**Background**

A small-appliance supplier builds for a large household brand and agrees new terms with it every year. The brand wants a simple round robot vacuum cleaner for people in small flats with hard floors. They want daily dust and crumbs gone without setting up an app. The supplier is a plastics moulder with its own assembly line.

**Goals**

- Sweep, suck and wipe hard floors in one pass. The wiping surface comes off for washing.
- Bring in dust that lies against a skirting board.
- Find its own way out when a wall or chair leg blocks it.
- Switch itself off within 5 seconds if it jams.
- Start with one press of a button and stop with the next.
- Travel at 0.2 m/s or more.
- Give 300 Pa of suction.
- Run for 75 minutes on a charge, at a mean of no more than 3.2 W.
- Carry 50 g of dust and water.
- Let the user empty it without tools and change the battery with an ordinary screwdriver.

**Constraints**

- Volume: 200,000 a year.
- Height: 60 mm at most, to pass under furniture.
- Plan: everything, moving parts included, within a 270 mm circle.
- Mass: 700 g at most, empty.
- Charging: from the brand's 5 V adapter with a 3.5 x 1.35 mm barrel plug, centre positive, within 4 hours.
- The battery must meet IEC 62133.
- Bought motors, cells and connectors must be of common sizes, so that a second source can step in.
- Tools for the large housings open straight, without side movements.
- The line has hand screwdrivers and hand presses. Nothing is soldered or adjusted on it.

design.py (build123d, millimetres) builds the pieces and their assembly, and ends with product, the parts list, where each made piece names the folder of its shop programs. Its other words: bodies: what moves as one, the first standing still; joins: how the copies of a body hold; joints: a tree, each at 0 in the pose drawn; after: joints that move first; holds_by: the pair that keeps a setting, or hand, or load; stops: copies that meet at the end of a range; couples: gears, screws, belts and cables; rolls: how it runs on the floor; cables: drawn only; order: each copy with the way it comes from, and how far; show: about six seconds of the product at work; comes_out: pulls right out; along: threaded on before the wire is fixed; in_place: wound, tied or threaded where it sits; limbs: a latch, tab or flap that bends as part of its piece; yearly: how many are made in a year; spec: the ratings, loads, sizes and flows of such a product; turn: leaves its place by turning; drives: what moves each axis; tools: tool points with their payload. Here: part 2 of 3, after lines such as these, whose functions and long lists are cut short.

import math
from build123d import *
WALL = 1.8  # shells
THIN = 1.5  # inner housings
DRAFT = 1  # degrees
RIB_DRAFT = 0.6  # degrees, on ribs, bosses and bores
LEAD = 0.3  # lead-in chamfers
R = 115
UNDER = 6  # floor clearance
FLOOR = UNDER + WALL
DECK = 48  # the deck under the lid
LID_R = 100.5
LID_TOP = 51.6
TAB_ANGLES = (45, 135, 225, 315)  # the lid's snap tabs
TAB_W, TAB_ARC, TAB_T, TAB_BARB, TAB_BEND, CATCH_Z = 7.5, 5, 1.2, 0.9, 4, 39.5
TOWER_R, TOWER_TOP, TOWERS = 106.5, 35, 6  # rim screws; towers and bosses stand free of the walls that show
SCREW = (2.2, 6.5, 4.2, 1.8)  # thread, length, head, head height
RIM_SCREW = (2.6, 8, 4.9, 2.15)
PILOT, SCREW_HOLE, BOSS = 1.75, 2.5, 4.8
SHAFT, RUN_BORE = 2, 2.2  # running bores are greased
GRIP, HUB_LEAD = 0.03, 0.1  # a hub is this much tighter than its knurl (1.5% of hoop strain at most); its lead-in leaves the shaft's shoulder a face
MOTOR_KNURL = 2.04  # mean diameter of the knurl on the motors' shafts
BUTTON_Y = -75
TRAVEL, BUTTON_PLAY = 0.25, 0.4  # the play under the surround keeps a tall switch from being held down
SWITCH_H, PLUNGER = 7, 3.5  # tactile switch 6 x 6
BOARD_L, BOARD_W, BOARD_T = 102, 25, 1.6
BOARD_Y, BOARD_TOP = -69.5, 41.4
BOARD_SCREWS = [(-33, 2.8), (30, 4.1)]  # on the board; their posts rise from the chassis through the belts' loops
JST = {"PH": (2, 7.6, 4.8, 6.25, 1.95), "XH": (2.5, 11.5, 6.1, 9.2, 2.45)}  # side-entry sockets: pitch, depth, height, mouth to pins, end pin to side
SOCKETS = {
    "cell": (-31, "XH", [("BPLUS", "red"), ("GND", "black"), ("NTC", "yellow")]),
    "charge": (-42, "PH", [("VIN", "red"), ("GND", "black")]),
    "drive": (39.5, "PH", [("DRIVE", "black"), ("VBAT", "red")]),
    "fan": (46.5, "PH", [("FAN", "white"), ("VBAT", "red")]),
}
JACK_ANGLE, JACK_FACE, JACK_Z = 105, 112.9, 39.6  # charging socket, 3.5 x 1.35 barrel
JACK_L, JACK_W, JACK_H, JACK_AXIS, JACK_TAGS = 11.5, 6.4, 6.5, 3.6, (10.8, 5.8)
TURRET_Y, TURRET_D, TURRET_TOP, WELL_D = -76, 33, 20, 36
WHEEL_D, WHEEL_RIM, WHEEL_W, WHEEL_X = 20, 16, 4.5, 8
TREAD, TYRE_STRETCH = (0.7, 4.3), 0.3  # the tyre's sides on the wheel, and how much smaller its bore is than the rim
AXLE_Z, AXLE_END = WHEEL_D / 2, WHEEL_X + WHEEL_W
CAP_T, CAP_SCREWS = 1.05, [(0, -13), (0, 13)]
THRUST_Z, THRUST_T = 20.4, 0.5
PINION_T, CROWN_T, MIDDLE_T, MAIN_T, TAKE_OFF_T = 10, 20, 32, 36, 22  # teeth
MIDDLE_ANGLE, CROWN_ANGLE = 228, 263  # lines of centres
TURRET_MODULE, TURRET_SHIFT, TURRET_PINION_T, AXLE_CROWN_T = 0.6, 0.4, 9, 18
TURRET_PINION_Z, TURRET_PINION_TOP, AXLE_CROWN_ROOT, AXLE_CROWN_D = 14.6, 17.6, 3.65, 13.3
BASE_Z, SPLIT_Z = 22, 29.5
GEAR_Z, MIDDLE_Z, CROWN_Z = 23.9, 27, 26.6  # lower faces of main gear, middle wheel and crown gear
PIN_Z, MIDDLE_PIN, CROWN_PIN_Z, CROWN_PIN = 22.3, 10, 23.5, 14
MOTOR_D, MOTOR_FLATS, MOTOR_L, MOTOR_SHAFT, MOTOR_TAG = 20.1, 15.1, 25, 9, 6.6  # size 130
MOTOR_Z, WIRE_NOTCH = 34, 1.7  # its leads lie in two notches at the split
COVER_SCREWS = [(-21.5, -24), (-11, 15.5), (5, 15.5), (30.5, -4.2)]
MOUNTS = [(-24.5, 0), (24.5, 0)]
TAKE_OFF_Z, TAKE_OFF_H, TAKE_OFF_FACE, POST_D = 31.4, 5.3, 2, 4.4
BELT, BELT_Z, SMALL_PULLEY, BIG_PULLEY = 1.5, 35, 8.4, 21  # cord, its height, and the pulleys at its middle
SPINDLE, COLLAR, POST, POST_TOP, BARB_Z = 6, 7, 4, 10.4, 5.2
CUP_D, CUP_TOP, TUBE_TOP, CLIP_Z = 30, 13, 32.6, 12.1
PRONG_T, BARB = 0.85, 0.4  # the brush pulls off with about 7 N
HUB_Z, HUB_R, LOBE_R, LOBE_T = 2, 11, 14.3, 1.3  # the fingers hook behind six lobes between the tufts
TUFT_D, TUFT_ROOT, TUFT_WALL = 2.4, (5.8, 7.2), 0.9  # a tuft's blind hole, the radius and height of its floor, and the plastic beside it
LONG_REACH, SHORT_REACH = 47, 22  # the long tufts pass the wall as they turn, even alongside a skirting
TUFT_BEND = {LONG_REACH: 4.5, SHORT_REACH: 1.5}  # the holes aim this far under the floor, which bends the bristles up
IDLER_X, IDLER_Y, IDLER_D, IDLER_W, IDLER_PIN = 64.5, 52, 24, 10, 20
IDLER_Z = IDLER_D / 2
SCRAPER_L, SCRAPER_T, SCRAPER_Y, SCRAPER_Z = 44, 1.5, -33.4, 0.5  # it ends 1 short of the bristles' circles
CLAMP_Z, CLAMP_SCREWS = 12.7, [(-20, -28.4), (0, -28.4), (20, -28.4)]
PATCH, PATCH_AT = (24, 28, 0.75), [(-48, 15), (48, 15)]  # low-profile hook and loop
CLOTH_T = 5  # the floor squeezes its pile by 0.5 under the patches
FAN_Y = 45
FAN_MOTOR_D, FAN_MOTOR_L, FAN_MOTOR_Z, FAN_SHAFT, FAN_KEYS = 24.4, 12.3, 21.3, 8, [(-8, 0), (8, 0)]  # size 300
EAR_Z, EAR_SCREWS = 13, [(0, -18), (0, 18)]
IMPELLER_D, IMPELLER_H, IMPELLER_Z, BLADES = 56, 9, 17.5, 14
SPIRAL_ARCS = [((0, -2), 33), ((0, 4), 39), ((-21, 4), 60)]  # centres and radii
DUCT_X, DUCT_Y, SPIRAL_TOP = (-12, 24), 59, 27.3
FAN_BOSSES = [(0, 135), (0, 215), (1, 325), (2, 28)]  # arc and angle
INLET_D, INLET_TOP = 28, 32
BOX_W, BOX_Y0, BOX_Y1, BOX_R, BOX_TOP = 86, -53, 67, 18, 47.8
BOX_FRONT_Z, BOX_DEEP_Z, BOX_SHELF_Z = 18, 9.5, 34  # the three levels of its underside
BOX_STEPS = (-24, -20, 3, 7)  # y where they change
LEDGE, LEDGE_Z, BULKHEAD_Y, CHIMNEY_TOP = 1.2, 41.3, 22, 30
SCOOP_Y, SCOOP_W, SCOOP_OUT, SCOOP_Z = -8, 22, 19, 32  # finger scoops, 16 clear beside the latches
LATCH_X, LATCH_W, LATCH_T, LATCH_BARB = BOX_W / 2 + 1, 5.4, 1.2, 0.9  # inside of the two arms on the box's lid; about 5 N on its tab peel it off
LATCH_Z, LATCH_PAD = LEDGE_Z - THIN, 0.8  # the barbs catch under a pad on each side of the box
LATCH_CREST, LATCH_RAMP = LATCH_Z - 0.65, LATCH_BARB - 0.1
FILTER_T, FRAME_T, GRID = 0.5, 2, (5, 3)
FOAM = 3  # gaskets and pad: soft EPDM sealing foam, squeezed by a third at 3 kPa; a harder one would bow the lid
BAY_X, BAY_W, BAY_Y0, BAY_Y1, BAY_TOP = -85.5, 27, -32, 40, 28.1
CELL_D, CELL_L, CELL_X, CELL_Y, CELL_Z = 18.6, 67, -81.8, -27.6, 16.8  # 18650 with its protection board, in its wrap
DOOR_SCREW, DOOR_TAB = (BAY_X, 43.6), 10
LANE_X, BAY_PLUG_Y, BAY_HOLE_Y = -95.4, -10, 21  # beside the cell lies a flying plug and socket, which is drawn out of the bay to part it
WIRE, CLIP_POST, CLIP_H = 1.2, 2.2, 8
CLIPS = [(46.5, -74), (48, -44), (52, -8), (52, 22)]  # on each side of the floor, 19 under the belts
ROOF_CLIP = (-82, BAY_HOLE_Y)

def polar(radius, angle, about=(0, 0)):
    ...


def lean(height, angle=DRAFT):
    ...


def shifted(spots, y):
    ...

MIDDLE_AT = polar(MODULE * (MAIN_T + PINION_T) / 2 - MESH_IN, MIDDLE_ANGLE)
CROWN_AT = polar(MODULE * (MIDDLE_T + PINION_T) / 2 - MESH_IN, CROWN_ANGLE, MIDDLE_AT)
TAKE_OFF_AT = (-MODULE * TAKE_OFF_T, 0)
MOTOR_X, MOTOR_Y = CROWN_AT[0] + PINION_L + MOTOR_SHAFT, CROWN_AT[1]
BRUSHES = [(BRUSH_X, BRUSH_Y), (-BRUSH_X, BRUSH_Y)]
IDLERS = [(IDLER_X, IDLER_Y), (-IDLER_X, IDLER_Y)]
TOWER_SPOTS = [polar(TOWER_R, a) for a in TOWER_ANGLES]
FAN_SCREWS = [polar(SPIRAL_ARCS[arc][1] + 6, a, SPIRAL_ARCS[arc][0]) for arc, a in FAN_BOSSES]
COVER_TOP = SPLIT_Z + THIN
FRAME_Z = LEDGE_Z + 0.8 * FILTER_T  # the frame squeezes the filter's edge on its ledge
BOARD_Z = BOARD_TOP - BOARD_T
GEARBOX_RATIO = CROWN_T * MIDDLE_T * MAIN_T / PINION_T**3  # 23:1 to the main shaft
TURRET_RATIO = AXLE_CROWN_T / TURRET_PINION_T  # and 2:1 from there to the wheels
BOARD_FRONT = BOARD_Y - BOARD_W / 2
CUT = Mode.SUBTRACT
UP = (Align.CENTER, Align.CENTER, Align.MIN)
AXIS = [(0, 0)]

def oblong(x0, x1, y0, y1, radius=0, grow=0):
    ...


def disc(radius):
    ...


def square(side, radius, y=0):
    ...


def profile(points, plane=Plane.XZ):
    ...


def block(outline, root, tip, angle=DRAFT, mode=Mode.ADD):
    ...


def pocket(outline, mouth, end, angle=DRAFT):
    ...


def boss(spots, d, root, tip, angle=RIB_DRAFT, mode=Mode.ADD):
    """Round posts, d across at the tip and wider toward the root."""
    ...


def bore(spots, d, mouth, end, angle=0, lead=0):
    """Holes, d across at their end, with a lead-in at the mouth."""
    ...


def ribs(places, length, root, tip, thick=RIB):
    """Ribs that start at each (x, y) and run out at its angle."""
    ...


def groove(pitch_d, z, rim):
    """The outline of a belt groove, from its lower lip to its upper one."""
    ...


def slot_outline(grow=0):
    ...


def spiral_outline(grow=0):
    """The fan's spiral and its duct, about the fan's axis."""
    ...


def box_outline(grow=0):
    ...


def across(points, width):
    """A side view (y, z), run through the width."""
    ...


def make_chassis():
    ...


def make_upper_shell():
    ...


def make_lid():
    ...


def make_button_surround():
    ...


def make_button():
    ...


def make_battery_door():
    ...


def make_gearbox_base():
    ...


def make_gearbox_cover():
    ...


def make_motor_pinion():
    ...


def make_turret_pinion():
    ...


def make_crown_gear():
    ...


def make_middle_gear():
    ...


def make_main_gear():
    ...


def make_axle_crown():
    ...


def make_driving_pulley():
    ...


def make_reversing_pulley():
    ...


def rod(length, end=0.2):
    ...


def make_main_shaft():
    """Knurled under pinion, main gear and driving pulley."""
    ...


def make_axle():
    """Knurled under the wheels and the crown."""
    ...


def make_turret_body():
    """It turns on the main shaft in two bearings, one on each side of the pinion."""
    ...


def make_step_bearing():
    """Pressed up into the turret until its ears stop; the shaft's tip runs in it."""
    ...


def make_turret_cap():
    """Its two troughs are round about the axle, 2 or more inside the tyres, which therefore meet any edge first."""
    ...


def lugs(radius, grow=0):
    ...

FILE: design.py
def make_drive_wheel():
    """The lugs keep the tyre from creeping round or off, to either side."""
    rim, (inner, outer), middle = WHEEL_RIM / 2, TREAD, sum(TREAD) / 2
    with BuildPart() as wheel:
        revolve(profile([(0, 0), (2.2, 0), (2.3, middle - 0.65), (rim - 1.3, middle - 0.65), (rim - 1.2, inner), (rim - 0.3, inner), (rim, inner + 0.3),
                         (rim, outer - 0.3), (rim - 0.3, outer), (rim - 1.2, outer), (rim - 1.3, middle + 0.65), (2.3, middle + 0.65), (2.2, WHEEL_W), (0, WHEEL_W)]), Axis.Z)
        lugs(rim)
        bore(AXIS, SHAFT - GRIP, 0, WHEEL_W, lead=HUB_LEAD)
    return wheel.part


def make_tyre():
    """Drawn at its free size; stretched 2% over the rim, it grows by what the load and the axle's play take back"""
    free = WHEEL_RIM - TYRE_STRETCH
    with BuildPart() as tyre:
        boss(AXIS, WHEEL_D, *TREAD, 0)
        fillet(tyre.edges().filter_by(GeomType.CIRCLE), 0.8)
        bore(AXIS, free, 0, WHEEL_W)
        lugs(free / 2, 0.05)
    return tyre.part


def make_idler():
    rim, half = IDLER_D / 2, IDLER_W / 2
    side = [(rim - 0.6, half), (rim - 1.9, half), (rim - 2.1, 0.8), (2.5, 0.8), (2.3, half + 0.7), (0, half + 0.7)]
    with BuildPart() as idler:
        with BuildSketch(Plane.XZ):
            with BuildLine():
                ThreePointArc((rim - 0.6, -half), (rim, 0), side[0])
                Polyline(*side, *[(r, -z) for r, z in side[::-1]])
            make_face()
        revolve(axis=Axis.Z)
        bore(AXIS, RUN_BORE, half + 0.7, 0, lead=LEAD)
        bore(AXIS, RUN_BORE, -half - 0.7, 0, lead=LEAD)
    return idler.part


# ---------------------------------------------------------------- side brushes
def make_brush_pulley():
    rim, top, dish = BIG_PULLEY / 2 + 1.1, BELT_Z + 2, BELT_Z - 0.4
    half, slit, tip = POST / 2, POST / 2 - PRONG_T, BARB_Z - 2.4
    prong = [(slit, POST_TOP - 0.8), (slit, tip), (half - 0.2, tip), (half + BARB, BARB_Z - 0.8), (half + BARB, BARB_Z - 0.5), (half, BARB_Z), (half, POST_TOP)]
    with BuildPart() as pulley:
        revolve(profile([(0, POST_TOP), (SPINDLE / 2 - LEAD, POST_TOP), (SPINDLE / 2, POST_TOP + LEAD), (SPINDLE / 2, CLIP_Z - 0.05), (2, CLIP_Z - 0.05), (2, CLIP_Z + 0.7), (SPINDLE / 2, CLIP_Z + 0.7),
                         (SPINDLE / 2, TUBE_TOP - 3.2), (COLLAR / 2, TUBE_TOP - 2.7), (COLLAR / 2, TUBE_TOP + 0.1), (4.8, TUBE_TOP + 0.1), (4.8, TUBE_TOP + 0.4), (rim, TUBE_TOP + 0.6),
                         *groove(BIG_PULLEY, BELT_Z, rim), (rim, top), (0, top)]), Axis.Z)  # the groove takes a DIN 6799 clip
        bore(AXIS, BIG_PULLEY - 4.4, top, dish, 3)
        boss(AXIS, 6.4, dish, top)
        ribs([(polar(3, a), a) for a in (0, 90, 180, 270)], 5.8, dish, top - 0.3)
        bore(AXIS, 2.8, top, CUP_TOP + 1.4, RIB_DRAFT)
        add(across(prong + [(-y, z) for y, z in prong[::-1]], POST))  # square post, split to click into the brush
    return pulley.part


def tuft_slope(reach):
    return math.degrees(math.atan2(TUFT_ROOT[1] + TUFT_BEND[reach], reach - TUFT_ROOT[0]))


def tuft_places(reach):
    """A tuft's place in its hub, its root at the origin and its bristles along z."""
    first = 60 if reach == LONG_REACH else 0
    return [Rot(0, 0, first + 120 * k) * Pos(TUFT_ROOT[0], 0, TUFT_ROOT[1]) * Rot(0, 90 + tuft_slope(reach), 0) for k in range(3)]


def make_brush_hub(drilled=True):
    """Six solid spokes take the tufts; it is cored between them."""
    top, lip = POST_TOP - 0.05, HUB_Z + LOBE_T
    with BuildSketch() as hollows:
        add(disc(HUB_R - 1.3) - disc(POST + 1))
        with PolarLocations(0, 3, angular_range=180):
            Rectangle(2 * HUB_R, TUFT_D + 2 * TUFT_WALL, mode=CUT)
    with BuildPart() as hub:
        revolve(profile([(0, HUB_Z), (HUB_R, HUB_Z), (HUB_R, lip), (HUB_R - 0.15, top - 0.9), (POST, top - 0.9), (POST - 0.2, top), (0, top)]), Axis.Z)
        with PolarLocations(0, 6, 30):
            block(oblong(HUB_R - 3, LOBE_R, -3.2, 3.2, 1.5), HUB_Z, lip, 0)
        for hollow in hollows.faces():
            pocket(hollow, top - 0.9, HUB_Z + THIN, RIB_DRAFT)
        pocket(square(POST + 0.25, 0), POST_TOP, BARB_Z, RIB_DRAFT)
        pocket(square(POST + 0.8, 0), POST_TOP, POST_TOP - 0.4, 40)
        pocket(square(POST + 1.5, 0.5), HUB_Z, BARB_Z)
        if drilled:
            with Locations(*tuft_places(LONG_REACH), *tuft_places(SHORT_REACH)):
                Cylinder(TUFT_D / 2, HUB_R - TUFT_ROOT[0] + 2, align=UP, mode=CUT)
    return hub.part


def tuft(reach):
    upright = Plane(Pos(TUFT_ROOT[0], 0, TUFT_ROOT[1]) * Rot(0, 90 + tuft_slope(reach), 0))
    rod_r, bound = 0.3, 6.5
    with BuildPart() as bundle:
        Cylinder(TUFT_D / 2 + 0.05, bound, align=UP)
        for x, y in [(0, 0)] + [polar(0.8, 19 + 60 * k) for k in range(6)]:
            tip = upright.to_local_coords(Vector(reach - x, 4 * y, rod_r - 0.1))
            with BuildLine() as bristle:
                TangentArc((x, y, bound - 0.5), tip, tangent=(0, 0, 1))
            with BuildSketch(Plane((x, y, bound - 0.5))):
                Circle(rod_r)
            sweep(path=bristle.wire())
    return bundle.part


def make_long_tuft():
    return tuft(LONG_REACH)


def make_short_tuft():
    return tuft(SHORT_REACH)


def belt(centres):
    r1, r2 = SMALL_PULLEY / 2, BIG_PULLEY / 2
    slope = math.degrees(math.asin((r2 - r1) / centres))
    a, b = polar(r1, 90 + slope), polar(r2, 90 + slope, (centres, 0))
    with BuildPart() as cord:
        with BuildLine() as middle:
            Line(a, b)
            ThreePointArc(b, (centres + r2, 0), (b[0], -b[1]))
            Line((b[0], -b[1]), (a[0], -a[1]))
            ThreePointArc((a[0], -a[1]), (-r1, 0), a)
        with BuildSketch(Plane(origin=(*a, 0), z_dir=(*polar(1, slope), 0))):
            Circle(BELT / 2)
        sweep(path=middle.wire())
    return cord.part


BELT_RUNS = [((0, TURRET_Y), BRUSHES[0]), ((TAKE_OFF_AT[0], TURRET_Y), BRUSHES[1])]


def make_left_belt():
    return belt(math.dist(*BELT_RUNS[0]))


def make_right_belt():
    return belt(math.dist(*BELT_RUNS[1]))


# ---------------------------------------------------------------- fan
def make_impeller():
    rim, dome = IMPELLER_D / 2, FAN_MOTOR_Z + 2 - IMPELLER_Z
    with BuildSketch() as blade:
        with BuildLine() as camber:
            ThreePointArc(polar(18, 0), polar(23.2, -15), polar(rim - 0.9, -32))
        SlotArc(camber.edge(), 1.2)
    with BuildPart() as impeller:
        revolve(profile([(0, dome - 0.3), (2.4, dome - 0.3), (2.5, dome + 0.8), (14.6, dome), (17, 0), (rim, 0), (rim, 1.2), (17.9, 1.2), (15.5, dome + 1.2), (2.5, dome + 2), (2.2, dome + 5.2),
                         (0, dome + 5.2)]), Axis.Z)
        with PolarLocations(0, BLADES):
            block(blade.sketch, 0.6, IMPELLER_H)  # swept back for a fan that turns anticlockwise from above
        bore(AXIS, MOTOR_KNURL - 2 * GRIP, dome - 0.3, dome + 5.2, lead=LEAD)
    return impeller.part


def make_motor_clamp():
    with BuildPart() as clamp:
        boss(AXIS, FAN_MOTOR_D + 2.6, EAR_Z, FAN_MOTOR_Z + 1.2, DRAFT)
        chamfer(clamp.edges().filter_by(GeomType.CIRCLE).sort_by(Axis.Z)[-1], 0.6)
        block(oblong(-3.2, 3.2, EAR_SCREWS[0][1] - 3.2, EAR_SCREWS[1][1] + 3.2, 2), EAR_Z, EAR_Z + THIN)
        bore(AXIS, FAN_MOTOR_D + 0.2, EAR_Z, FAN_MOTOR_Z, DRAFT, LEAD)
        boss(FAN_KEYS, 1.3, FAN_MOTOR_Z, FAN_MOTOR_Z - 1.5, 2)  # pegs in the motor's face keep it from turning
        bore(AXIS, 6.5, FAN_MOTOR_Z, FAN_MOTOR_Z + 1.2, lead=LEAD)
        bore(EAR_SCREWS, SCREW_HOLE + 0.2, EAR_Z, EAR_Z + THIN)
    return clamp.part


def make_fan_cover():
    top, inlet = SPIRAL_TOP + THIN, INLET_D / 2
    wall = SPIRAL_ARCS[1][1]
    with BuildPart() as cover:
        with BuildSketch(Plane.XY.offset(SPIRAL_TOP)):
            add(spiral_outline(THIN))
            for spot, (_, angle) in zip(FAN_SCREWS, FAN_BOSSES):
                with Locations(Location(spot, angle + 180)):
                    Circle(3)
                    Rectangle(5.5, 6, align=(Align.MIN, Align.CENTER))
            Circle(inlet + 8, mode=CUT)
        extrude(amount=THIN)
        revolve(profile([(inlet + 8, SPIRAL_TOP), (inlet + 8.6, top), (inlet + 3, INLET_TOP), (inlet, INLET_TOP), (inlet, INLET_TOP - THIN), (inlet + 2.4, INLET_TOP - THIN)]), Axis.Z)
        with BuildSketch(Plane.XY.offset(INLET_TOP - THIN)):  # finger guard
            Circle(7.6)
            Circle(6.4, mode=CUT)
            with PolarLocations(0, 3):
                Rectangle(INLET_D + 1, 1.2)
            Circle(2.5)
        extrude(amount=THIN)
        with BuildSketch(Plane.XY.offset(SPIRAL_TOP)):  # a lip sets it in the spiral
            add(spiral_outline(-0.2))
            add(spiral_outline(-1.3), mode=CUT)
        extrude(amount=-1.2)
        block(oblong(wall - 0.2, wall + THIN - 0.1, -1.9, 1.9), SPIRAL_TOP, FLOOR + WIRE + 0.6, DRAFT / 2)  # a tongue closes the slot over the leads
        bore(FAN_SCREWS, SCREW_HOLE + 0.2, top, SPIRAL_TOP)
    return cover.part


# ---------------------------------------------------------------- dust box and floor tools
def box_body(inset):
    """The dust box below its ledge, or with an inset the room in it."""
    a, b, c, d = BOX_STEPS
    with BuildPart() as body:
        block(box_outline(-LEDGE - inset), LEDGE_Z, UNDER, RIB_DRAFT)
        add(across([(-R, 0), (-R, BOX_FRONT_Z + inset), (a + inset * 0.7, BOX_FRONT_Z + inset), (b + inset * 0.7, BOX_DEEP_Z + inset), (c - inset * 0.85, BOX_DEEP_Z + inset),
                    (d - inset * 0.85, BOX_SHELF_Z + inset), (R, BOX_SHELF_Z + inset), (R, 0)], 2 * R), mode=CUT)
    return body.part


def make_dust_box():
    with BuildPart() as box:
        add(box_body(0))
        block(box_outline(), BOX_TOP, LEDGE_Z - THIN, RIB_DRAFT)
        block(oblong(-BOX_W / 2 - LATCH_PAD, BOX_W / 2 + LATCH_PAD, SCOOP_Y - 4, SCOOP_Y + 4), BOX_TOP, LATCH_Z, RIB_DRAFT)  # catches for the lid
        pocket(box_outline(-1.4), BOX_TOP, LEDGE_Z, RIB_DRAFT)
        add(box_body(1.4), mode=CUT)
        block(slot_outline(1.3), BOX_FRONT_Z + 1, CHIMNEY_TOP, RIB_DRAFT)  # the chimney keeps the dust from falling back
        ribs([((-BOX_W / 2 + 2, BULKHEAD_Y), 0)], BOX_W - 4, BOX_SHELF_Z + 1, LEDGE_Z, 1.4)
        ribs([((x, BULKHEAD_Y), 90) for x in (-30, 30)], 5, BOX_SHELF_Z + 1, LEDGE_Z)
        ribs([((x, BULKHEAD_Y + 1.8), 90) for x in (-30, 30)], 3.1, LEDGE_Z, LEDGE_Z + FRAME_T, 1)  # stops for the filter
        pocket(slot_outline(), BOX_FRONT_Z, CHIMNEY_TOP, RIB_DRAFT)
        bore([(0, FAN_Y)], INLET_D, BOX_SHELF_Z, BOX_SHELF_Z + 1.4)
    return box.part


def latch_part(points):
    """A front view (x, z) of the latch toward +x; it narrows downward, so that the mould's halves shut on its sides at an angle."""
    high, low = BOX_TOP + THIN, LATCH_CREST - 2
    half = lambda z: LATCH_W / 2 + math.copysign(lean(z - BOX_TOP, 3), z - BOX_TOP)
    with BuildPart() as part:
        extrude(profile(points), LATCH_W, both=True)
        add(across([(-half(high), high), (-half(low), low), (half(low), low), (half(high), high)], 2 * R), mode=Mode.INTERSECT)
    return part.part


def latch_window():
    """The room over a barb, up through the lid."""
    crest, top = LATCH_X - LATCH_BARB, BOX_TOP + THIN
    return latch_part([(crest, LATCH_CREST), (crest + LATCH_RAMP, LATCH_CREST + LATCH_RAMP), (LATCH_X, BOX_TOP), (LATCH_X + 0.02, top), (crest - lean(top - LATCH_CREST, 3), top)])


def at_latches(part):
    return [Pos(0, SCOOP_Y) * Rot(0, 0, angle) * part for angle in (0, 180)]


def make_dust_box_lid():
    top, frame, crest, back = BOX_TOP + THIN, FRAME_Z + FRAME_T, LATCH_X - LATCH_BARB, LATCH_X + LATCH_T
    arm = latch_part([(LATCH_X, BOX_TOP), (crest + LATCH_RAMP, LATCH_CREST + LATCH_RAMP), (crest, LATCH_CREST), (crest, LATCH_CREST - 0.25), (LATCH_X + 0.1, LATCH_CREST - 2), (back - 0.13, LATCH_CREST - 2),
                      (back, BOX_TOP)])  # the barb lets go over a ramp of 45 degrees
    with BuildPart() as lid:
        block(box_outline(), BOX_TOP, top)
        block(oblong(-9, 9, BOX_Y1 - 4, BOX_Y1 + 4, 2), DECK + 0.2, top, 0)  # thumb tab
        block(box_outline(-1.65), BOX_TOP, frame, RIB_DRAFT)  # the lip slips into the box and holds the filter down
        chamfer(lid.edges().group_by(Axis.Z)[0], LEAD)
        pocket(box_outline(-2.9), frame, BOX_TOP, RIB_DRAFT)
        ribs([((x, BULKHEAD_Y - 8), 90) for x in (-24, 24)], 12, BOX_TOP, frame)
        # Two latches lie in the scoops, where the fingers that lift the box press them shut
        block(oblong(-back - 0.3, back + 0.3, SCOOP_Y - LATCH_W / 2 - 2, SCOOP_Y + LATCH_W / 2 + 2, 1), BOX_TOP, top)
        add(at_latches(latch_window()), mode=CUT)
        add(at_latches(arm))
    return lid.part


def filter_outline(grow=0):
    with BuildSketch() as outline:
        add(box_outline(grow - 1.7))
        add(oblong(-R, R, -R, BULKHEAD_Y + 1.5 + grow), mode=Mode.INTERSECT)
    return outline.sketch


def make_filter_frame():
    z, (columns, rows) = FRAME_Z, GRID
    wide, long = (BOX_W - 9) / columns, (BULKHEAD_Y - BOX_Y0 - 6) / rows
    with BuildPart() as frame:
        with BuildSketch(Plane.XY.offset(z)):
            add(filter_outline())
            add(filter_outline(-3), mode=CUT)
            with Locations((0, (BOX_Y0 + BULKHEAD_Y + 3) / 2)):
                with GridLocations(wide, 0, columns - 1, 1):
                    Rectangle(1.6, BULKHEAD_Y - BOX_Y0)
                with GridLocations(0, long, 1, rows - 1):
                    Rectangle(BOX_W, 1.6)
            add(filter_outline(), mode=Mode.INTERSECT)
        extrude(amount=FRAME_T)
        ribs([((wide / 2, (BOX_Y0 + BULKHEAD_Y + 3 - long) / 2 + 3), 90)], long - 6, z + FRAME_T, BOX_TOP - 0.5, 1.3)  # grip
    return frame.part


def make_filter_cloth():
    with BuildPart() as cloth:
        extrude(filter_outline(), FILTER_T)
    return cloth.part


def make_throat_gasket():
    with BuildPart() as gasket:
        extrude(slot_outline(3.2) - slot_outline(), FOAM)
    return gasket.part


def make_fan_gasket():
    with BuildPart() as gasket:
        extrude(disc(INLET_D / 2 + 4) - disc(INLET_D / 2), FOAM)
    return gasket.part


def make_cell_pad():
    with BuildPart() as pad:
        extrude(oblong(-5, 5, -25, 25, 1), FOAM)
    return pad.part


def make_scraper():
    half = SCRAPER_L / 2
    side = [(half - 1, SCRAPER_Z), (half, SCRAPER_Z + 1), (half, FLOOR), (half + 3, FLOOR), (half + 3, CLAMP_Z)]  # its ears rest on the chassis
    with BuildPart() as scraper:
        extrude(profile(side + [(-x, y) for x, y in side[::-1]], Plane.XY), SCRAPER_T, dir=(0, 0, 1))
    return scraper.part


def make_scraper_clamp():
    half, front, y = SCRAPER_L / 2 + 3, SCRAPER_Y - SCRAPER_T / 2, CLAMP_SCREWS[0][1]
    with BuildPart() as clamp:
        block(oblong(-half, half, front, y + 3, 1), CLAMP_Z, CLAMP_Z + THIN, 0)
        ribs([((x, SCRAPER_Y + SCRAPER_T / 2 + 0.7), 0) for x in (-24, 4)], 20, CLAMP_Z, FLOOR + 0.3)  # they back the blade
        bore(CLAMP_SCREWS, SCREW_HOLE + 0.2, CLAMP_Z + THIN, CLAMP_Z)
    return clamp.part


def make_mop_cloth():
    """Soft microfibre pile, drawn into the patches by its squeeze: that puts about 0.7 N on the floor, and leaves the tyres 2 N."""
    front, side = SCRAPER_Y + 3, IDLER_X + 3
    with BuildPart() as cloth:
        with BuildSketch() as outline:
            with BuildLine():
                Polyline((side, 28), (side, 0), (42, -4), (SCRAPER_L / 2 - 3, front), (3 - SCRAPER_L / 2, front), (-42, -4), (-side, 0), (-side, 28))  # clear of the bristles
                ThreePointArc((-side, 28), (0, FAN_Y), (side, 28))
            make_face()
            fillet(outline.vertices(), 5)
        extrude(amount=CLOTH_T, dir=(0, 0, 1))
    return cloth.part


def make_board():
    with BuildPart() as board:
        extrude(oblong(-BOARD_L / 2, BOARD_L / 2, -BOARD_W / 2, BOARD_W / 2, 1.5), BOARD_T)
        bore(BOARD_SCREWS, SCREW_HOLE + 0.2, 0, BOARD_T)
    return board.part


# ---------------------------------------------------------------- bought pieces
def tapping_screw(d, length, head, high):
    with BuildPart() as screw:
        revolve(profile([(0, -length), (0.1 * d, -length), (d / 2, 0.8 * d - length), (d / 2, 0), (head / 2, 0), (head / 2, 0.58 * high), (head / 3, high), (0, high)]), Axis.Z)
        with Locations((0, 0, high)), PolarLocations(0, 2, angular_range=180):
            Box(0.55 * head, 0.5, high, mode=CUT)
    return screw.part


def make_screw():
    return tapping_screw(*SCREW)


def make_rim_screw():
    return tapping_screw(*RIM_SCREW)


def washer(hole, outside, thick):
    with BuildPart() as ring:
        extrude(disc(outside / 2) - disc(hole / 2), thick)
    return ring.part


def make_thrust_washer():
    return washer(2.7, 6, THRUST_T)


def make_pulley_washer():
    return washer(2.7, 6, 0.5)


def make_spindle_clip():
    with BuildPart() as clip:
        add(washer(4, 9, 0.7))
        extrude(profile([(0, -1.67), (1.1, -1.67), (5, -2.6), (5, 2.6), (1.1, 1.67), (0, 1.67)], Plane.XY), 1, both=True, mode=CUT)
    return clip.part


def make_middle_pin():
    return rod(MIDDLE_PIN)


def make_crown_pin():
    return rod(CROWN_PIN)


def make_idler_pin():
    return rod(IDLER_PIN)


def make_drive_motor():
    with BuildPart() as motor:
        block(disc(MOTOR_D / 2) & oblong(-MOTOR_D, MOTOR_D, -MOTOR_FLATS / 2, MOTOR_FLATS / 2), 0, 5 - MOTOR_L, 0)
        fillet(motor.edges().group_by(Axis.Z)[-1], 0.9)
        block(disc(MOTOR_D / 2 - 0.5) & oblong(-MOTOR_D, MOTOR_D, 0.5 - MOTOR_FLATS / 2, MOTOR_FLATS / 2 - 0.5), 5 - MOTOR_L, -MOTOR_L, 0)  # end cap
        boss(AXIS, 6.1, -MOTOR_L - 1.5, 1.6, 0)
        bore(AXIS, SHAFT + 0.04, 1.6, -2.6)
        with Locations((-MOTOR_TAG, 0, -MOTOR_L - 1.5), (MOTOR_TAG, 0, -MOTOR_L - 1.5)):
            Box(0.4, 2, 3)
    return motor.part


def motor_shaft(length):
    with BuildPart() as shaft:
        boss(AXIS, SHAFT, -2.5, length, 0)
        chamfer(shaft.edges().group_by(Axis.Z)[-1], 0.2)
        boss(AXIS, MOTOR_KNURL, length - 3.8, length - 0.8, 0)  # a straight knurl bites into the hub; drawn at its mean diameter
    return shaft.part


def make_drive_motor_shaft():
    return motor_shaft(MOTOR_SHAFT)


def make_fan_motor():
    with BuildPart() as motor:
        boss(AXIS, FAN_MOTOR_D, -FAN_MOTOR_L, 0, 0)
        fillet(motor.edges().group_by(Axis.Z)[-1], 0.9)
        boss(AXIS, 6, -FAN_MOTOR_L - 0.6, 1.2, 0)
        bore(AXIS, SHAFT + 0.04, 1.2, -2.6)
        bore(FAN_KEYS, 1.6, 0, -2.5)
        with Locations(*[(FAN_MOTOR_D / 2 + 1, y, 0.8 - FAN_MOTOR_L) for y in (-1.5, 1.5)]):
            Box(3, 1.2, 0.4)  # solder tags
    return motor.part


def make_fan_motor_shaft():
    return motor_shaft(FAN_SHAFT)


def make_cell():
    with BuildPart() as cell:
        Cylinder(CELL_D / 2, CELL_L, align=UP)
        fillet(cell.edges().filter_by(GeomType.CIRCLE), 0.8)
    return cell.part


def make_patch():
    with BuildPart() as patch:
        Box(*PATCH, align=UP)
    return patch.part


def make_charging_socket():
    with BuildPart() as socket:
        block(oblong(-2.5, 0, -JACK_W / 2, JACK_W / 2), 0, JACK_H, 0)
        block(oblong(-JACK_L, -2.5, -JACK_W / 2, JACK_W / 2), 0, JACK_AXIS, 0)
        with Locations(Location((0, 0, JACK_AXIS), (0, -90, 0))):
            Cylinder(2.6, JACK_L, align=UP)
            Cylinder(1.95, 8.5, align=UP, mode=CUT)
            with Locations((0, 0, 1)):
                Cylinder(0.65, 8, align=UP)  # centre pin
        with Locations(*[(-x, 0, -1.5) for x in JACK_TAGS]):
            Box(0.3, 1.6, 3)
    return socket.part


def make_switch():
    with BuildPart() as switch:
        Box(6, 6, 3.5, align=UP)
        bore(AXIS, PLUNGER + 0.2, 3.5, 2.7 - TRAVEL)
        with GridLocations(7.4, 4.5, 2, 2):
            Box(1.6, 0.7, 0.3, align=UP)
    return switch.part


def make_switch_plunger():
    with BuildPart() as plunger:
        boss(AXIS, PLUNGER, 2.7, SWITCH_H, 0)
        chamfer(plunger.edges().group_by(Axis.Z)[-1], 0.15)
    return plunger.part


def jst_socket(series, pins):
    """Its mouth is at the origin and faces +x; contacts and solder pins are left out"""
    pitch, depth, high, _, side = JST[series]
    half = (pins - 1) * pitch / 2 + side
    with BuildPart() as socket:
        block(oblong(-depth, 0, -half, half), 0, high, 0)
        pocket(oblong(-high, 0, 0.55 - half, half - 0.55), 0.6, high - 0.6, 0)
        pocket(oblong(-high, 0, -0.6, 0.6), high - 0.6, high, 0)  # keyway
    return socket.part


def jst_plug(series, pins):
    pitch, _, high, _, side = JST[series]
    half = (pins - 1) * pitch / 2 + side - 0.05
    with BuildPart() as plug:
        block(oblong(-high, 0, 0.49 - half, half - 0.49), 0.59, high - 0.59, 0)
        block(oblong(-high, 0, -0.5, 0.5), high - 0.6, high - 0.1, 0)
        block(oblong(0, 2, -half, half), 0.3, high, 0)
    return plug.part


def make_two_pin_socket():
    return jst_socket("PH", 2)


def make_cell_socket():
    return jst_socket("XH", 3)


def make_bay_socket():
    return jst_socket("XH", 3)


def make_two_pin_plug():
    return jst_plug("PH", 2)


def make_cell_plug():
    return jst_plug("XH", 3)


def socket_place(name):
    return Pos(SOCKETS[name][0], BOARD_FRONT, BOARD_TOP) * Rot(0, 0, -90)


def pin_x(name, pin):
    """Where a socket's pin lies along the board, counted from 0; its pad and its wire both stand there."""
    x, series, pins = SOCKETS[name]
    return x + (pin - (len(pins) - 1) / 2) * JST[series][0]


def meshed(angle, line, teeth, other):
    """The angle at which a gear's teeth fall into those of one that stands at angle, seen along line."""
    return line + 180 + 180 / other - (angle - line) * teeth / other


def heading(start, end):
    return math.degrees(math.atan2(end[1] - start[1], end[0] - start[0]))


if __name__ == "__main__":
    drive, fan = Pos(0, TURRET_Y), Pos(0, FAN_Y)
    flip, along_x = Rot(180, 0, 0), Rot(0, 90, 0)
    middle_turn = meshed(0, MIDDLE_ANGLE, MAIN_T, PINION_T)
    crown_turn = meshed(middle_turn, CROWN_ANGLE, MIDDLE_T, PINION_T)
    motor_turn = (crown_turn - 180 / CROWN_T) * CROWN_T / PINION_T
    motor = drive * Pos(MOTOR_X, MOTOR_Y, MOTOR_Z) * Rot(0, -90, 0) * Rot(0, 0, 90)

    wheels = [drive * Pos(side * WHEEL_X, 0, AXLE_Z) * Rot(0, side * 90, 0) for side in (1, -1)]
    brushes = [Pos(*spot) * Rot(0, 0, heading((0, 0), spot)) for spot in BRUSHES]
    belts = [Pos(*start, BELT_Z) * Rot(0, 0, heading(start, end)) for start, end in BELT_RUNS]
    xh_pitch, _, xh_high, _, xh_side = JST["XH"]
    in_bay, cell_plug = Pos(LANE_X - xh_high / 2, BAY_PLUG_Y, UNDER + THIN + xh_pitch + xh_side) * Rot(0, 90, 0) * Rot(0, 0, -90), make_cell_plug()
    two_pins = [socket_place(name) for name in ("charge", "drive", "fan")]
    screw, rim_screw, wheel, tyre = make_screw(), make_rim_screw(), make_drive_wheel(), make_tyre()
    idler, idler_pin, pulley, clip, hub = make_idler(), make_idler_pin(), make_brush_pulley(), make_spindle_clip(), make_brush_hub()
    long_tuft, short_tuft, patch, socket, plug = make_long_tuft(), make_short_tuft(), make_patch(), make_two_pin_socket(), make_two_pin_plug()
    assembly = Compound(children=[
        Pos() * make_chassis(),  # Chassis-1
        Pos() * make_upper_shell(),  # Upper shell-1
        Pos() * make_lid(),  # Lid-1
        Pos(0, BUTTON_Y) * make_button_surround(),  # Button surround-1
        Pos(0, BUTTON_Y) * make_button(),  # Button-1
        *[Pos(*spot, TOWER_TOP - WALL) * flip * rim_screw for spot in TOWER_SPOTS],  # Rim screw
        Pos(0, BOARD_Y, BOARD_Z) * make_board(),  # Board-1
        Pos(0, BUTTON_Y, BOARD_TOP) * make_switch(),  # Switch-1
        Pos(0, BUTTON_Y, BOARD_TOP) * make_switch_plunger(),  # Switch plunger-1
        socket_place("cell") * make_cell_socket(),  # Cell socket-1
        in_bay * make_bay_socket(),  # Bay socket-1
        *[place * cell_plug for place in (socket_place("cell"), in_bay)],  # Cell plug
        *[place * socket for place in two_pins],  # Two-pin socket
        *[place * plug for place in two_pins],  # Two-pin plug
        Rot(0, 0, JACK_ANGLE) * Pos(JACK_FACE, 0, JACK_Z) * make_charging_socket(),  # Charging socket-1
        drive * make_gearbox_base(),  # Gearbox base-1
        drive * make_gearbox_cover(),  # Gearbox cover-1
        motor * make_drive_motor(),  # Drive motor-1
        motor * make_drive_motor_shaft(),  # Drive motor shaft-1
        drive * Pos(MOTOR_X - MOTOR_SHAFT, MOTOR_Y, MOTOR_Z) * along_x * Rot(0, 0, motor_turn) * make_motor_pinion(),  # Motor pinion-1
        drive * Pos(*CROWN_AT, CROWN_PIN_Z) * make_crown_pin(),  # Crown pin-1
        drive * Pos(*CROWN_AT, CROWN_Z) * Rot(0, 0, crown_turn) * make_crown_gear(),  # Crown gear-1
        drive * Pos(*MIDDLE_AT, PIN_Z) * make_middle_pin(),  # Middle pin-1
        drive * Pos(*MIDDLE_AT, GEAR_Z) * Rot(0, 0, middle_turn) * make_middle_gear(),  # Middle gear-1
        drive * Pos(0, 0, GEAR_Z) * make_main_gear(),  # Main gear-1
        drive * make_main_shaft(),  # Main shaft-1
        drive * Pos(0, 0, TURRET_PINION_Z) * make_turret_pinion(),  # Turret pinion-1
        drive * Pos(0, 0, TAKE_OFF_Z) * make_driving_pulley(),  # Driving pulley-1
        drive * Pos(*TAKE_OFF_AT, TAKE_OFF_Z) * Rot(0, 0, meshed(0, 180, TAKE_OFF_T, TAKE_OFF_T)) * make_reversing_pulley(),  # Reversing pulley-1
        drive * Pos(*TAKE_OFF_AT, TAKE_OFF_Z + TAKE_OFF_H + 0.2) * make_pulley_washer(),  # Pulley washer-1
        drive * Pos(0, 0, THRUST_Z) * make_thrust_washer(),  # Thrust washer-1
        drive * make_turret_body(),  # Turret body-1
        drive * make_step_bearing(),  # Step bearing-1
        drive * make_turret_cap(),  # Turret cap-1
        drive * Pos(0, 0, AXLE_Z) * along_x * make_axle(),  # Axle-1
        drive * Pos(AXLE_CROWN_ROOT, 0, AXLE_Z) * Rot(0, -90, 0) * Rot(0, 0, 180 / AXLE_CROWN_T) * make_axle_crown(),  # Axle crown-1
        *[place * wheel for place in wheels],  # Drive wheel
        *[place * tyre for place in wheels],  # Tyre
        *[Pos(*spot, IDLER_Z) * along_x * idler for spot in IDLERS],  # Idler
        *[Pos(x - IDLER_PIN / 2, y, IDLER_Z) * along_x * idler_pin for x, y in IDLERS],  # Idler pin
        *[place * pulley for place in brushes],  # Brush pulley
        *[Pos(*spot, CLIP_Z) * clip for spot in BRUSHES],  # Spindle clip
        *[place * hub for place in brushes],  # Brush hub
        *[place * root * long_tuft for place in brushes for root in tuft_places(LONG_REACH)],  # Long tuft
        *[place * root * short_tuft for place in brushes for root in tuft_places(SHORT_REACH)],  # Short tuft
        belts[0] * make_left_belt(),  # Left belt-1
        belts[1] * make_right_belt(),  # Right belt-1
        fan * Pos(0, 0, FAN_MOTOR_Z) * make_fan_motor(),  # Fan motor-1
        fan * Pos(0, 0, FAN_MOTOR_Z) * make_fan_motor_shaft(),  # Fan motor shaft-1
        fan * make_motor_clamp(),  # Motor clamp-1
        fan * Pos(0, 0, IMPELLER_Z) * make_impeller(),  # Impeller-1
        fan * make_fan_cover(),  # Fan cover-1
        Pos() * make_dust_box(),  # Dust box-1
        Pos() * make_dust_box_lid(),  # Dust box lid-1
        Pos() * make_filter_frame(),  # Filter frame-1
        Pos(0, 0, LEDGE_Z) * make_filter_cloth(),  # Filter cloth-1
        Pos(0, 0, BOX_FRONT_Z - FOAM) * make_throat_gasket(),  # Throat gasket-1
        fan * Pos(0, 0, BOX_SHELF_Z - FOAM) * make_fan_gasket(),  # Fan gasket-1
        Pos(0, SCRAPER_Y + SCRAPER_T / 2) * Rot(90, 0, 0) * make_scraper(),  # Scraper-1
        Pos() * make_scraper_clamp(),  # Scraper clamp-1
        Pos(CELL_X, CELL_Y, CELL_Z) * Rot(-90, 0, 0) * make_cell(),  # Cell-1
        Pos(CELL_X, CELL_Y + CELL_L / 2, BAY_TOP - FOAM) * make_cell_pad(),  # Cell pad-1
        Pos() * make_battery_door(),  # Battery door-1
        *[Pos(*spot, UNDER - PATCH[2]) * patch for spot in PATCH_AT],  # Hook patch
        *[Pos(*spot, UNDER - 2 * PATCH[2]) * patch for spot in PATCH_AT],  # Loop patch
        Pos() * make_mop_cloth(),  # Mop cloth-1
        *[drive * Pos(*spot, COVER_TOP) * screw for spot in COVER_SCREWS],  # Screw
        drive * Pos(*TAKE_OFF_AT, TAKE_OFF_Z + TAKE_OFF_H + 0.7) * screw,  # Screw-5
        *[drive * Pos(*spot, AXLE_Z - THIN) * flip * screw for spot in CAP_SCREWS],  # Screw
        *[drive * Pos(*spot, BASE_Z + THIN) * screw for spot in MOUNTS],  # Screw
        *[Pos(*spot, CLAMP_Z + THIN) * screw for spot in CLAMP_SCREWS],  # Screw
        *[fan * Pos(*spot, EAR_Z + THIN) * screw for spot in EAR_SCREWS],  # Screw
        *[fan * Pos(*spot, SPIRAL_TOP + THIN) * screw for spot in FAN_SCREWS],  # Screw
        *[Pos(*spot, BOARD_TOP) * screw for spot in shifted(BOARD_SCREWS, BOARD_Y)],  # Screw
        Pos(*DOOR_SCREW, UNDER) * flip * screw,  # Screw-21
    ])


def copies(name, first, last=None):
    return [f"{name}-{k}" for k in range(first, (last or first) + 1)]


def put(names, way, travel=30):
    return {"put": [names] if isinstance(names, str) else names, "from": way, "travel": travel}


def hinge(name, on, at, axis):
    return {"name": name, "type": "hinge", "on": on, "moves": name, "at": list(at), "axis": axis}


def in_gearbox(spot, z):
    return [spot[0], spot[1] + TURRET_Y, z]


def wire(colour, *way):
    return {"d": WIRE, "finish": f"{colour} plastic", "through": [["frame", list(at), list(toward)] for at, toward in way]}


def lead(socket, way):
    """The wires of a board plug, each from its own pin forward, down, and along way(pin)."""
    _, series, pins = SOCKETS[socket]
    z = BOARD_TOP + JST[series][2] / 2
    return [wire(colour, ((pin_x(socket, k), BOARD_FRONT - 2, z), AHEAD), ((pin_x(socket, k), DROP_Y, z - 5), BELOW), *way(k)) for k, (_, colour) in enumerate(pins)]


def floor_run(socket, pin, level, clips):
    """Down to the floor and back through the clips of that side, at a level in the stack of wires."""
    x, z = pin_x(socket, pin), FLOOR + 0.7 + level * (WIRE + 0.1)
    side = math.copysign(1, x)
    return [((x, DROP_Y, z + 7), BELOW), ((side * min(abs(x) + 9, CLIPS[0][0]), DROP_Y + 5, z), (side * (abs(x) < 40), 1, 0)), *[((side * u, v, z), Y) for u, v in CLIPS[:clips]]]


def to_drive(pin):
    y, z = TURRET_Y + MOTOR_Y + (2 * pin - 1) * MOTOR_TAG, SPLIT_Z - WIRE_NOTCH / 2
    swing = [((43, -98, 31), (0.3, -1, -0.5))] if pin == 0 else [((42.5, -89, 33.5), (0.3, 0.1, -1))]
    return [*swing, ((TAG_X + 6.5, y, z), LEFT), ((TAG_X + 3.6, y, z), LEFT), ((TAG_X, y, MOTOR_Z - 1), Z)]


def to_fan(pin):
    return [*floor_run("fan", pin, pin, 4), ((50 - 1.4 * pin, 38, FLOOR + 0.8), Y), ((43, FAN_Y + 0.7 - 1.4 * pin, FLOOR + 0.8), LEFT),
            ((FAN_MOTOR_D / 2 + 2.5, FAN_Y + 1.5 - 3 * pin, FAN_MOTOR_Z - FAN_MOTOR_L + 0.8), LEFT)]


def to_jack(pin):
    """Plus goes to the centre pin's tag, at the socket's back."""
    up = pin * (WIRE + 0.1)
    return [*floor_run("charge", pin, 4 - pin, 4), ((-43, 42, 14.5 - up), (0.1, 1, 0.2)), ((-38, 76, 18.5 - up), (0.6, 1, 0.1)),
            ((*polar(JACK_FACE - 17, JACK_ANGLE), 22.5 - 2 * up), (*polar(1, JACK_ANGLE), 0.8)), ((*polar(JACK_FACE - JACK_TAGS[pin], JACK_ANGLE), JACK_Z - 3), Z)]


def bay_pin_z(pin):
    return UNDER + THIN + JST["XH"][4] + pin * JST["XH"][0]


def to_bay(pin):
    """Over the bay's roof and down through it; the loop in the bay lets the socket be drawn out by 25."""
    up, (x, y) = pin * (WIRE + 0.1), ROOF_CLIP
    roof = BAY_TOP + THIN + 1.5 + up
    return [*floor_run("cell", pin, pin, 3), ((-56, 10, 12 + up), (-0.6, 1, 0.6)), ((-64 + up, y - 1, 24 + up), (-0.3, 0.2, 1)), ((-73, y, roof), LEFT), ((x, y, roof), LEFT), ((LANE_X + 4.5, y + up, roof), LEFT),
            ((LANE_X, y + 2 * up, BAY_TOP - 1), BELOW), ((LANE_X, y + 2 + 2 * up, 19), BELOW), ((LANE_X, y - 5, bay_pin_z(2 - pin)), AHEAD), ((LANE_X, BAY_PLUG_Y + JST["XH"][1], bay_pin_z(2 - pin)), AHEAD)]


def to_cell(pin):
    z = bay_pin_z(2 - pin)
    return [((LANE_X, BAY_PLUG_Y - 2, z), AHEAD), ((LANE_X, CELL_Y + 2, z + 1), AHEAD), ((LANE_X + 4.9, CELL_Y - 2.6, z + 3), X), ((CELL_X - 1, CELL_Y - 0.6, z + 4), X)]


X, Y, Z, BELOW = [1, 0, 0], [0, 1, 0], [0, 0, 1], [0, 0, -1]
LEFT, AHEAD = [-1, 0, 0], [0, -1, 0]
WHITE, BLACK = "white plastic", "black plastic"
MADE = {
    "Chassis": ("ABS", WHITE), "Upper shell": ("ABS", WHITE), "Lid": ("ABS", WHITE), "Battery door": ("ABS", WHITE),
    "Button": ("PC", "#dadbdc plastic"), "Button surround": ("ABS", "#b4b6b9 plastic"),
    "Gearbox base": ("PA6", BLACK), "Gearbox cover": ("PA6", BLACK), "Turret body": ("PA6", BLACK), "Turret cap": ("PA6", BLACK),
    "Motor pinion": ("acetal (POM)", WHITE), "Turret pinion": ("acetal (POM)", WHITE), "Step bearing": ("acetal (POM)", WHITE),
    "Crown gear": ("acetal (POM)", WHITE), "Middle gear": ("acetal (POM)", WHITE), "Main gear": ("acetal (POM)", WHITE),
    "Axle crown": ("acetal (POM)", WHITE), "Driving pulley": ("acetal (POM)", WHITE), "Reversing pulley": ("acetal (POM)", WHITE), "Brush pulley": ("acetal (POM)", WHITE),
    "Main shaft": ("cold-heading steel C10C", "nickel"), "Axle": ("cold-heading steel C10C", "nickel"),
    "Drive wheel": ("acetal (POM)", WHITE), "Tyre": ("rubber NR", "grey rubber"), "Idler": ("PP", BLACK), "Brush hub": ("PP", BLACK),
    "Impeller": ("PP", "#d9dce0 plastic"), "Motor clamp": ("ABS", BLACK), "Fan cover": ("ABS", BLACK),
    "Dust box": ("ABS", BLACK), "Dust box lid": ("ABS", BLACK), "Filter frame": ("ABS", BLACK), "Filter cloth": ("felt", "white felt"),
    "Throat gasket": ("foam", "dark grey foam"), "Fan gasket": ("foam", "dark grey foam"), "Cell pad": ("foam", "dark grey foam"),
    "Scraper": ("rubber NR", "light grey rubber"), "Scraper clamp": ("ABS", BLACK), "Mop cloth": ("fabric", "white fabric"), "Board": ("FR4", "green"),
}
DRIVE_MOTOR = "small brushed DC motor 130, 3.7 V, 13000 rpm, 0.7 mN m, stall 1.9 A, knurled shaft, with 100 nF suppression capacitor and two-wire lead"
FAN_MOTOR = "small brushed DC motor 300, 3.7 V, 11000 rpm, 1 mN m, stall 1.6 A, knurled shaft, with 100 nF suppression capacitor and two-wire lead"
SWITCH = "tactile switch 6 x 6 x 7, surface mount, 3 N"
BOUGHT = {
    "Screw": {"bought": "TAPPING 2.2x6.5"}, "Rim screw": {"bought": "TAPPING 2.6x8"},
    "Middle pin": {"bought": "ISO2338 2x10"}, "Crown pin": {"bought": "ISO2338 2x14"}, "Idler pin": {"bought": "ISO2338 2x20"},
    "Pulley washer": {"bought": "ISO7089 M2.5"}, "Thrust washer": {"bought": "ISO7089 M2.5"}, "Spindle clip": {"bought": "DIN6799 4"},
    "Drive motor": {"bought": DRIVE_MOTOR, "material": "steel", "finish": "zinc steel", "grams": 16.6},
    "Drive motor shaft": {"bought": DRIVE_MOTOR, "material": "steel", "finish": "steel", "grams": 0.3},
    "Fan motor": {"bought": FAN_MOTOR, "material": "steel", "finish": "zinc steel", "grams": 21.6},
    "Fan motor shaft": {"bought": FAN_MOTOR, "material": "steel", "finish": "steel", "grams": 0.3},
    "Left belt": {"bought": "round drive belt 1.5 mm, endless, 180 long", "material": "rubber NBR", "finish": "black rubber", "grams": 0.4, "flexible": True},
    "Right belt": {"bought": "round drive belt 1.5 mm, endless, 160 long", "material": "rubber NBR", "finish": "black rubber", "grams": 0.35, "flexible": True},
    "Long tuft": {"bought": "nylon bristle tuft 2.5 x 43", "material": "PA6", "finish": BLACK, "grams": 0.12, "flexible": True},
    "Short tuft": {"bought": "nylon bristle tuft 2.5 x 18", "material": "PA6", "finish": BLACK, "grams": 0.06, "flexible": True},
    "Cell": {"bought": "lithium-ion battery 18650, 3.7 V 1.2 Ah, with protection board (2.9 V, 4.25 V, 4 A), 10k thermistor and three-wire lead", "material": "steel", "finish": "#8a62a8 plastic", "grams": 38},
    **{name: {"bought": "hook-and-loop fastener 24 x 28", "material": "fabric", "finish": "light grey fabric", "grams": 0.3} for name in ("Hook patch", "Loop patch")},
    "Charging socket": {"bought": "DC barrel socket 3.5 x 1.35, 12 V 1 A, with two-wire lead", "material": "pbt", "finish": BLACK, "grams": 0.6},
    "Switch": {"bought": SWITCH, "material": "pa6", "finish": BLACK, "grams": 0.25},
    "Switch plunger": {"bought": SWITCH, "material": "pom", "finish": "grey plastic", "grams": 0.1},
    "Two-pin socket": {"bought": "JST PH socket S2B-PH-K, 2 A", "material": "pa6", "finish": WHITE, "grams": 0.2},
    "Cell socket": {"bought": "JST XH socket S3B-XH-A, 3 A", "material": "pa6", "finish": WHITE, "grams": 0.5},
    "Bay socket": {"bought": "XH 2.5 wire-to-wire socket, 3 pins, 3 A", "material": "pa6", "finish": WHITE, "grams": 0.5},
    "Two-pin plug": {"bought": "JST PH plug PHR-2, keyed, 2 A", "material": "pa6", "finish": WHITE, "grams": 0.15},
    "Cell plug": {"bought": "JST XH plug XHP-3, keyed, 3 A", "material": "pa6", "finish": WHITE, "grams": 0.35},
}
SHAFT_SPEED = round(6 * 10500 / GEARBOX_RATIO)  # degrees a second, with the loaded motor at 10500 rpm
DROP_Y = BOARD_FRONT - 7  # where the leads hang down, 11 or more from the belts
SIDES = {"left": 1, "right": 2}
TUFTS = {n: copies("Long tuft", 3 * n - 2, 3 * n) + copies("Short tuft", 3 * n - 2, 3 * n) for n in SIDES.values()}
TAG_X = MOTOR_X + MOTOR_L + 2


def tufting(n):
    """Each tuft is set into its hole along its own slant."""
    turn = heading((0, 0), BRUSHES[n - 1])
    ways = [(turn + first + 120 * k, tuft_slope(reach)) for reach, first in ((LONG_REACH, 60), (SHORT_REACH, 0)) for k in range(3)]
    return [put(name, [*polar(1, angle), -lean(1, slope)], 8) for name, (angle, slope) in zip(TUFTS[n], ways)]


product = {
    "name": "Robot vacuum cleaner",
    "yearly": 200000,
    "pieces": {**{name: {"folder": name.lower().replace(" ", "_"), "material": material, "finish": finish} for name, (material, finish) in MADE.items()}, **BOUGHT},
    "bodies": {
        "frame": ["Chassis-1"],
        "button": ["Button-1", "Switch plunger-1"],
        "lid": ["Lid-1"],
        "dust box": ["Dust box-1", "Dust box lid-1", "Filter frame-1", "Filter cloth-1", "Throat gasket-1", "Fan gasket-1"],
        "turret": ["Turret body-1", "Step bearing-1", "Turret cap-1", *copies("Screw", 6, 7)],
        "drive wheels": ["Axle-1", "Axle crown-1", *copies("Drive wheel", 1, 2), *copies("Tyre", 1, 2)],
        "main shaft": ["Main shaft-1", "Main gear-1", "Turret pinion-1", "Driving pulley-1"],
        "middle gear": ["Middle gear-1"],
        "crown gear": ["Crown gear-1"],
        "drive rotor": ["Drive motor shaft-1", "Motor pinion-1"],
        "reversing pulley": ["Reversing pulley-1"],
        "fan": ["Fan motor shaft-1", "Impeller-1"],
        **{f"{side} idler": [f"Idler-{n}"] for side, n in SIDES.items()},
        **{f"{side} brush": [f"Brush pulley-{n}", f"Spindle clip-{n}", f"Brush hub-{n}", *TUFTS[n]] for side, n in SIDES.items()},
    },
    "joins": [
        ["Button-1", "Switch plunger-1", "rests"],
        *[[name, "Board-1", "solder"] for name in ("Switch-1", "Cell socket-1", *copies("Two-pin socket", 1, 3))],
        ["Cell plug-1", "Cell socket-1", "press"], *[[f"Two-pin plug-{n}", f"Two-pin socket-{n}", "press"] for n in (1, 2, 3)],
        ["Cell plug-2", "Bay socket-1", "press"], ["Bay socket-1", "Battery door-1", "rests"],
        ["Motor pinion-1", "Drive motor shaft-1", "press"], ["Impeller-1", "Fan motor shaft-1", "press"], ["Step bearing-1", "Turret body-1", "press"],
        *[[name, "Main shaft-1", "press"] for name in ("Main gear-1", "Turret pinion-1", "Driving pulley-1")],
        *[[name, "Axle-1", "press"] for name in ("Axle crown-1", "Drive wheel-1", "Drive wheel-2")],
        *[join for n in SIDES.values() for join in (
            [f"Tyre-{n}", f"Drive wheel-{n}", "press"], [f"Idler pin-{n}", "Chassis-1", "snap"], [f"Spindle clip-{n}", f"Brush pulley-{n}", "snap"],
            [f"Brush hub-{n}", f"Brush pulley-{n}", "snap"], *[[name, f"Brush hub-{n}", "press"] for name in TUFTS[n]],  # each tuft is driven in with a wire anchor
            [f"Hook patch-{n}", "Chassis-1", "glue"], [f"Loop patch-{n}", "Mop cloth-1", "sew"])],
        ["Dust box lid-1", "Dust box-1", "snap"],
        ["Filter cloth-1", "Filter frame-1", "glue"],
        ["Throat gasket-1", "Dust box-1", "glue"], ["Fan gasket-1", "Dust box-1", "glue"], ["Cell pad-1", "Chassis-1", "glue"],
    ],
    "joints": [
        {"name": "button", "type": "slide", "on": "frame", "moves": "button", "at": [0, BUTTON_Y, BOARD_TOP + 3], "axis": BELOW, "range": [-BUTTON_PLAY, TRAVEL]},  # in its play only the cap lifts, not the plunger
        # Shut, the lid hangs on its four tabs and holds the dust box down; the hand holds them only once lifted, and peels the lid off from the notch
        {"name": "lid", "type": "slide", "on": "frame", "moves": "lid", "at": [0, 0, DECK], "axis": Z, "range": [0, 90], "comes_out": True, "holds_by": "hand",
         "after": {f"lid tab {k}": TAB_BEND for k in range(1, 5)}},
        {"name": "dust box", "type": "slide", "on": "frame", "moves": "dust box", "at": [0, 0, LEDGE_Z], "axis": Z, "range": [0, 50], "comes_out": True, "holds_by": "hand",
         "after": {**{f"lid tab {k}": TAB_BEND for k in range(1, 5)}, "lid": 90}},
        hinge("main shaft", "frame", [0, TURRET_Y, GEAR_Z], Z),
        hinge("turret", "main shaft", [0, TURRET_Y, TURRET_TOP - 1], Z),
        hinge("drive wheels", "turret", [0, TURRET_Y, AXLE_Z], X),
        hinge("middle gear", "frame", in_gearbox(MIDDLE_AT, MIDDLE_Z), Z),
        hinge("crown gear", "frame", in_gearbox(CROWN_AT, SPLIT_Z), Z),
        hinge("drive rotor", "frame", in_gearbox((MOTOR_X, MOTOR_Y), MOTOR_Z), X),
        hinge("reversing pulley", "frame", in_gearbox(TAKE_OFF_AT, BELT_Z), Z),
        hinge("fan", "frame", [0, FAN_Y, FAN_MOTOR_Z], Z),
        *[hinge(f"{side} idler", "frame", [*IDLERS[n - 1], IDLER_Z], X) for side, n in SIDES.items()],
        *[hinge(f"{side} brush", "frame", [*BRUSHES[n - 1], CUP_TOP + 2], Z) for side, n in SIDES.items()],
    ],
    "limbs": [{"name": f"lid tab {k}", "of": "Lid-1", "box": [[x - 6, y - 6, CATCH_Z - 3], [x + 6, y + 6, DECK - 0.1]], "at": [x, y, LID_TOP - WALL],
               "axis": [*polar(1, angle + 90), 0], "range": [0, TAB_BEND]} for k, angle in enumerate(TAB_ANGLES, 1) for x, y in [polar(LID_R - TAB_T / 2, angle)]],
    "stops": [{"joint": "button", "at": -BUTTON_PLAY, "between": ["Button-1", "Button surround-1"]}, {"joint": "button", "at": TRAVEL, "between": ["Switch plunger-1", "Switch-1"]}],
    # The last gear pair is a differential, so the turret's angle is counted from the main shaft that it swivels on: while the wheels roll,
    # it falls back as fast as the shaft runs on and keeps its heading; when they are blocked, the pinion carries it round.
    "couples": [
        {"follows": "turret", "drive": "drive wheels", "ratio": TURRET_RATIO, "between": ["Turret pinion-1", "Axle crown-1"]},
        {"follows": "middle gear", "drive": "main shaft", "ratio": -MAIN_T / PINION_T, "between": ["Middle gear-1", "Main gear-1"]},
        {"follows": "crown gear", "drive": "middle gear", "ratio": -MIDDLE_T / PINION_T, "between": ["Crown gear-1", "Middle gear-1"]},
        {"follows": "drive rotor", "drive": "crown gear", "ratio": CROWN_T / PINION_T, "between": ["Motor pinion-1", "Crown gear-1"]},
        {"follows": "reversing pulley", "drive": "main shaft", "ratio": -1, "between": ["Reversing pulley-1", "Driving pulley-1"]},
        {"follows": "left brush", "drive": "main shaft", "between": ["Brush pulley-1", "Driving pulley-1"], "belt": "Left belt-1"},
        {"follows": "right brush", "drive": "reversing pulley", "between": ["Brush pulley-2", "Reversing pulley-1"], "belt": "Right belt-1"},
    ],
    "drives": [
        {"joint": "main shaft", "by": ["Drive motor-1", "Drive motor shaft-1"], "rated": 0.012, "peak": 0.05, "speed": SHAFT_SPEED},  # clockwise from above; turns the wheels (0.24 m/s), the turret and both brushes
        {"joint": "fan", "by": ["Fan motor-1", "Fan motor shaft-1"], "rated": 0.001, "peak": 0.004, "speed": 52200},  # 8700 rpm under load, for about 350 Pa
    ],
    "tools": [{"on": "Dust box-1", "at": [0, -8, BOX_FRONT_Z], "payload_kg": 0.05}],
    "rolls": {"along": AHEAD, "wheels": [["drive wheels", "Tyre-1", "Tyre-2"], ["left idler", "Idler-1"], ["right idler", "Idler-2"]], "driven_by": "drive wheels"},
    # Cell rail: 18650 cell with its own protection board, 3.7 V, 0.85 A running, 2.3 A for under a second; three wires to the 3 A plug in the bay, and on to plug BT1 and a 2 A resettable fuse.
    # Charge rail: barrel socket, 5 V 0.45 A, to plug J2, a 0.75 A resettable fuse, a switch that opens above 6 V, and the linear charger; it also holds the latch off.
    # Drive motor: 0.4 A, 1.9 A stalled, from MOSFET Q3 (plug J3). Fan motor: 0.45 A, 1.6 A stalled, from MOSFET Q4 (plug J4).
    # Each MOSFET has a shunt: a mean of over 0.9 A in either motor clears the latch, so a stalled motor switches the robot off within about a second.
    # Button: on the board; it toggles the latch that switches both MOSFETs, so a second press cuts both drives. No brakes or encoders.
    # Board and leads are all on the chassis, plugged and clipped before the shell goes on; no lead passes over a belt.
    "cables": [*lead("drive", to_drive), *lead("fan", to_fan), *lead("charge", to_jack), *lead("cell", to_bay), *[wire(colour, *to_cell(k)) for k, (_, colour) in enumerate(SOCKETS["cell"][2])]],
    "order": [
        {"group": "wheel set", "steps": [
            {"put": ["Axle-1"]}, put("Axle crown-1", LEFT, 20), put("Drive wheel-1", X, 10), put("Drive wheel-2", LEFT, 10), put("Tyre-1", X, 10), put("Tyre-2", LEFT, 10)]},
        {"group": "geared shaft", "steps": [{"put": ["Main shaft-1"]}, put("Main gear-1", Z, 20)]},
        {"group": "drive motor", "steps": [{"put": ["Drive motor-1", "Drive motor shaft-1"]}, put("Motor pinion-1", LEFT, 10)]},
        {"group": "drive unit", "steps": [
            {"put": ["Gearbox base-1"]}, put(["Middle pin-1", "Crown pin-1"], Z), put("@geared shaft", Z), put("Middle gear-1", Z), put("Crown gear-1", Z), put("@drive motor", Z),
            put("Gearbox cover-1", Z), put(copies("Screw", 1, 4), Z), put("Driving pulley-1", Z), put("Reversing pulley-1", Z), put("Pulley washer-1", Z), put("Screw-5", Z),
            put("Thrust washer-1", BELOW), put("Turret body-1", BELOW), put("Turret pinion-1", BELOW), put("Step bearing-1", BELOW),
            put("@wheel set", BELOW), put("Turret cap-1", BELOW), put(copies("Screw", 6, 7), BELOW)]},
        *[{"group": f"{side} idler", "steps": [{"put": [f"Idler pin-{n}"]}, put(f"Idler-{n}", X)]} for side, n in SIDES.items()],
        *[{"group": f"{side} brush", "steps": [{"put": [f"Brush hub-{n}"]}, *tufting(n)]} for side, n in SIDES.items()],
        {"group": "board", "steps": [{"put": ["Board-1"]}, put(["Switch-1", "Switch plunger-1"], Z), put(["Cell socket-1", *copies("Two-pin socket", 1, 3)], Z)]},
        {"group": "cell plug", "steps": [{"put": ["Bay socket-1"]}, put("Cell plug-2", AHEAD, 10)]},
        {"group": "mop", "steps": [{"put": ["Mop cloth-1"]}, put(copies("Loop patch", 1, 2), Z), put(copies("Hook patch", 1, 2), Z)]},
        {"group": "filter", "steps": [{"put": ["Filter frame-1"]}, put("Filter cloth-1", BELOW)]},
        {"group": "dust box", "steps": [{"put": ["Dust box-1"]}, put(["Throat gasket-1", "Fan gasket-1"], BELOW), put("@filter", Z), put("Dust box lid-1", Z)]},
        {"put": ["Chassis-1"]}, put("@left idler", BELOW), put("@right idler", BELOW),
        put("Scraper-1", Z, 50), put("Scraper clamp-1", Z, 50), put(copies("Screw", 10, 12), Z, 50),
        put("@drive unit", Z, 55), put(copies("Screw", 8, 9), Z, 50),
        put(copies("Brush pulley", 1, 2), Z, 55), {"put": copies("Spindle clip", 1, 2), "path": [[-8, 0, 0], [0, 0, -20]]},
        {"put": ["Left belt-1"], "in_place": "wound"}, {"put": ["Right belt-1"], "in_place": "wound"},  # endless, and stretched 6% over their pulleys
        put(["Fan motor-1", "Fan motor shaft-1"], Z, 50), put("Motor clamp-1", Z, 50), put(copies("Screw", 13, 14), Z, 50), put("Impeller-1", Z, 50),
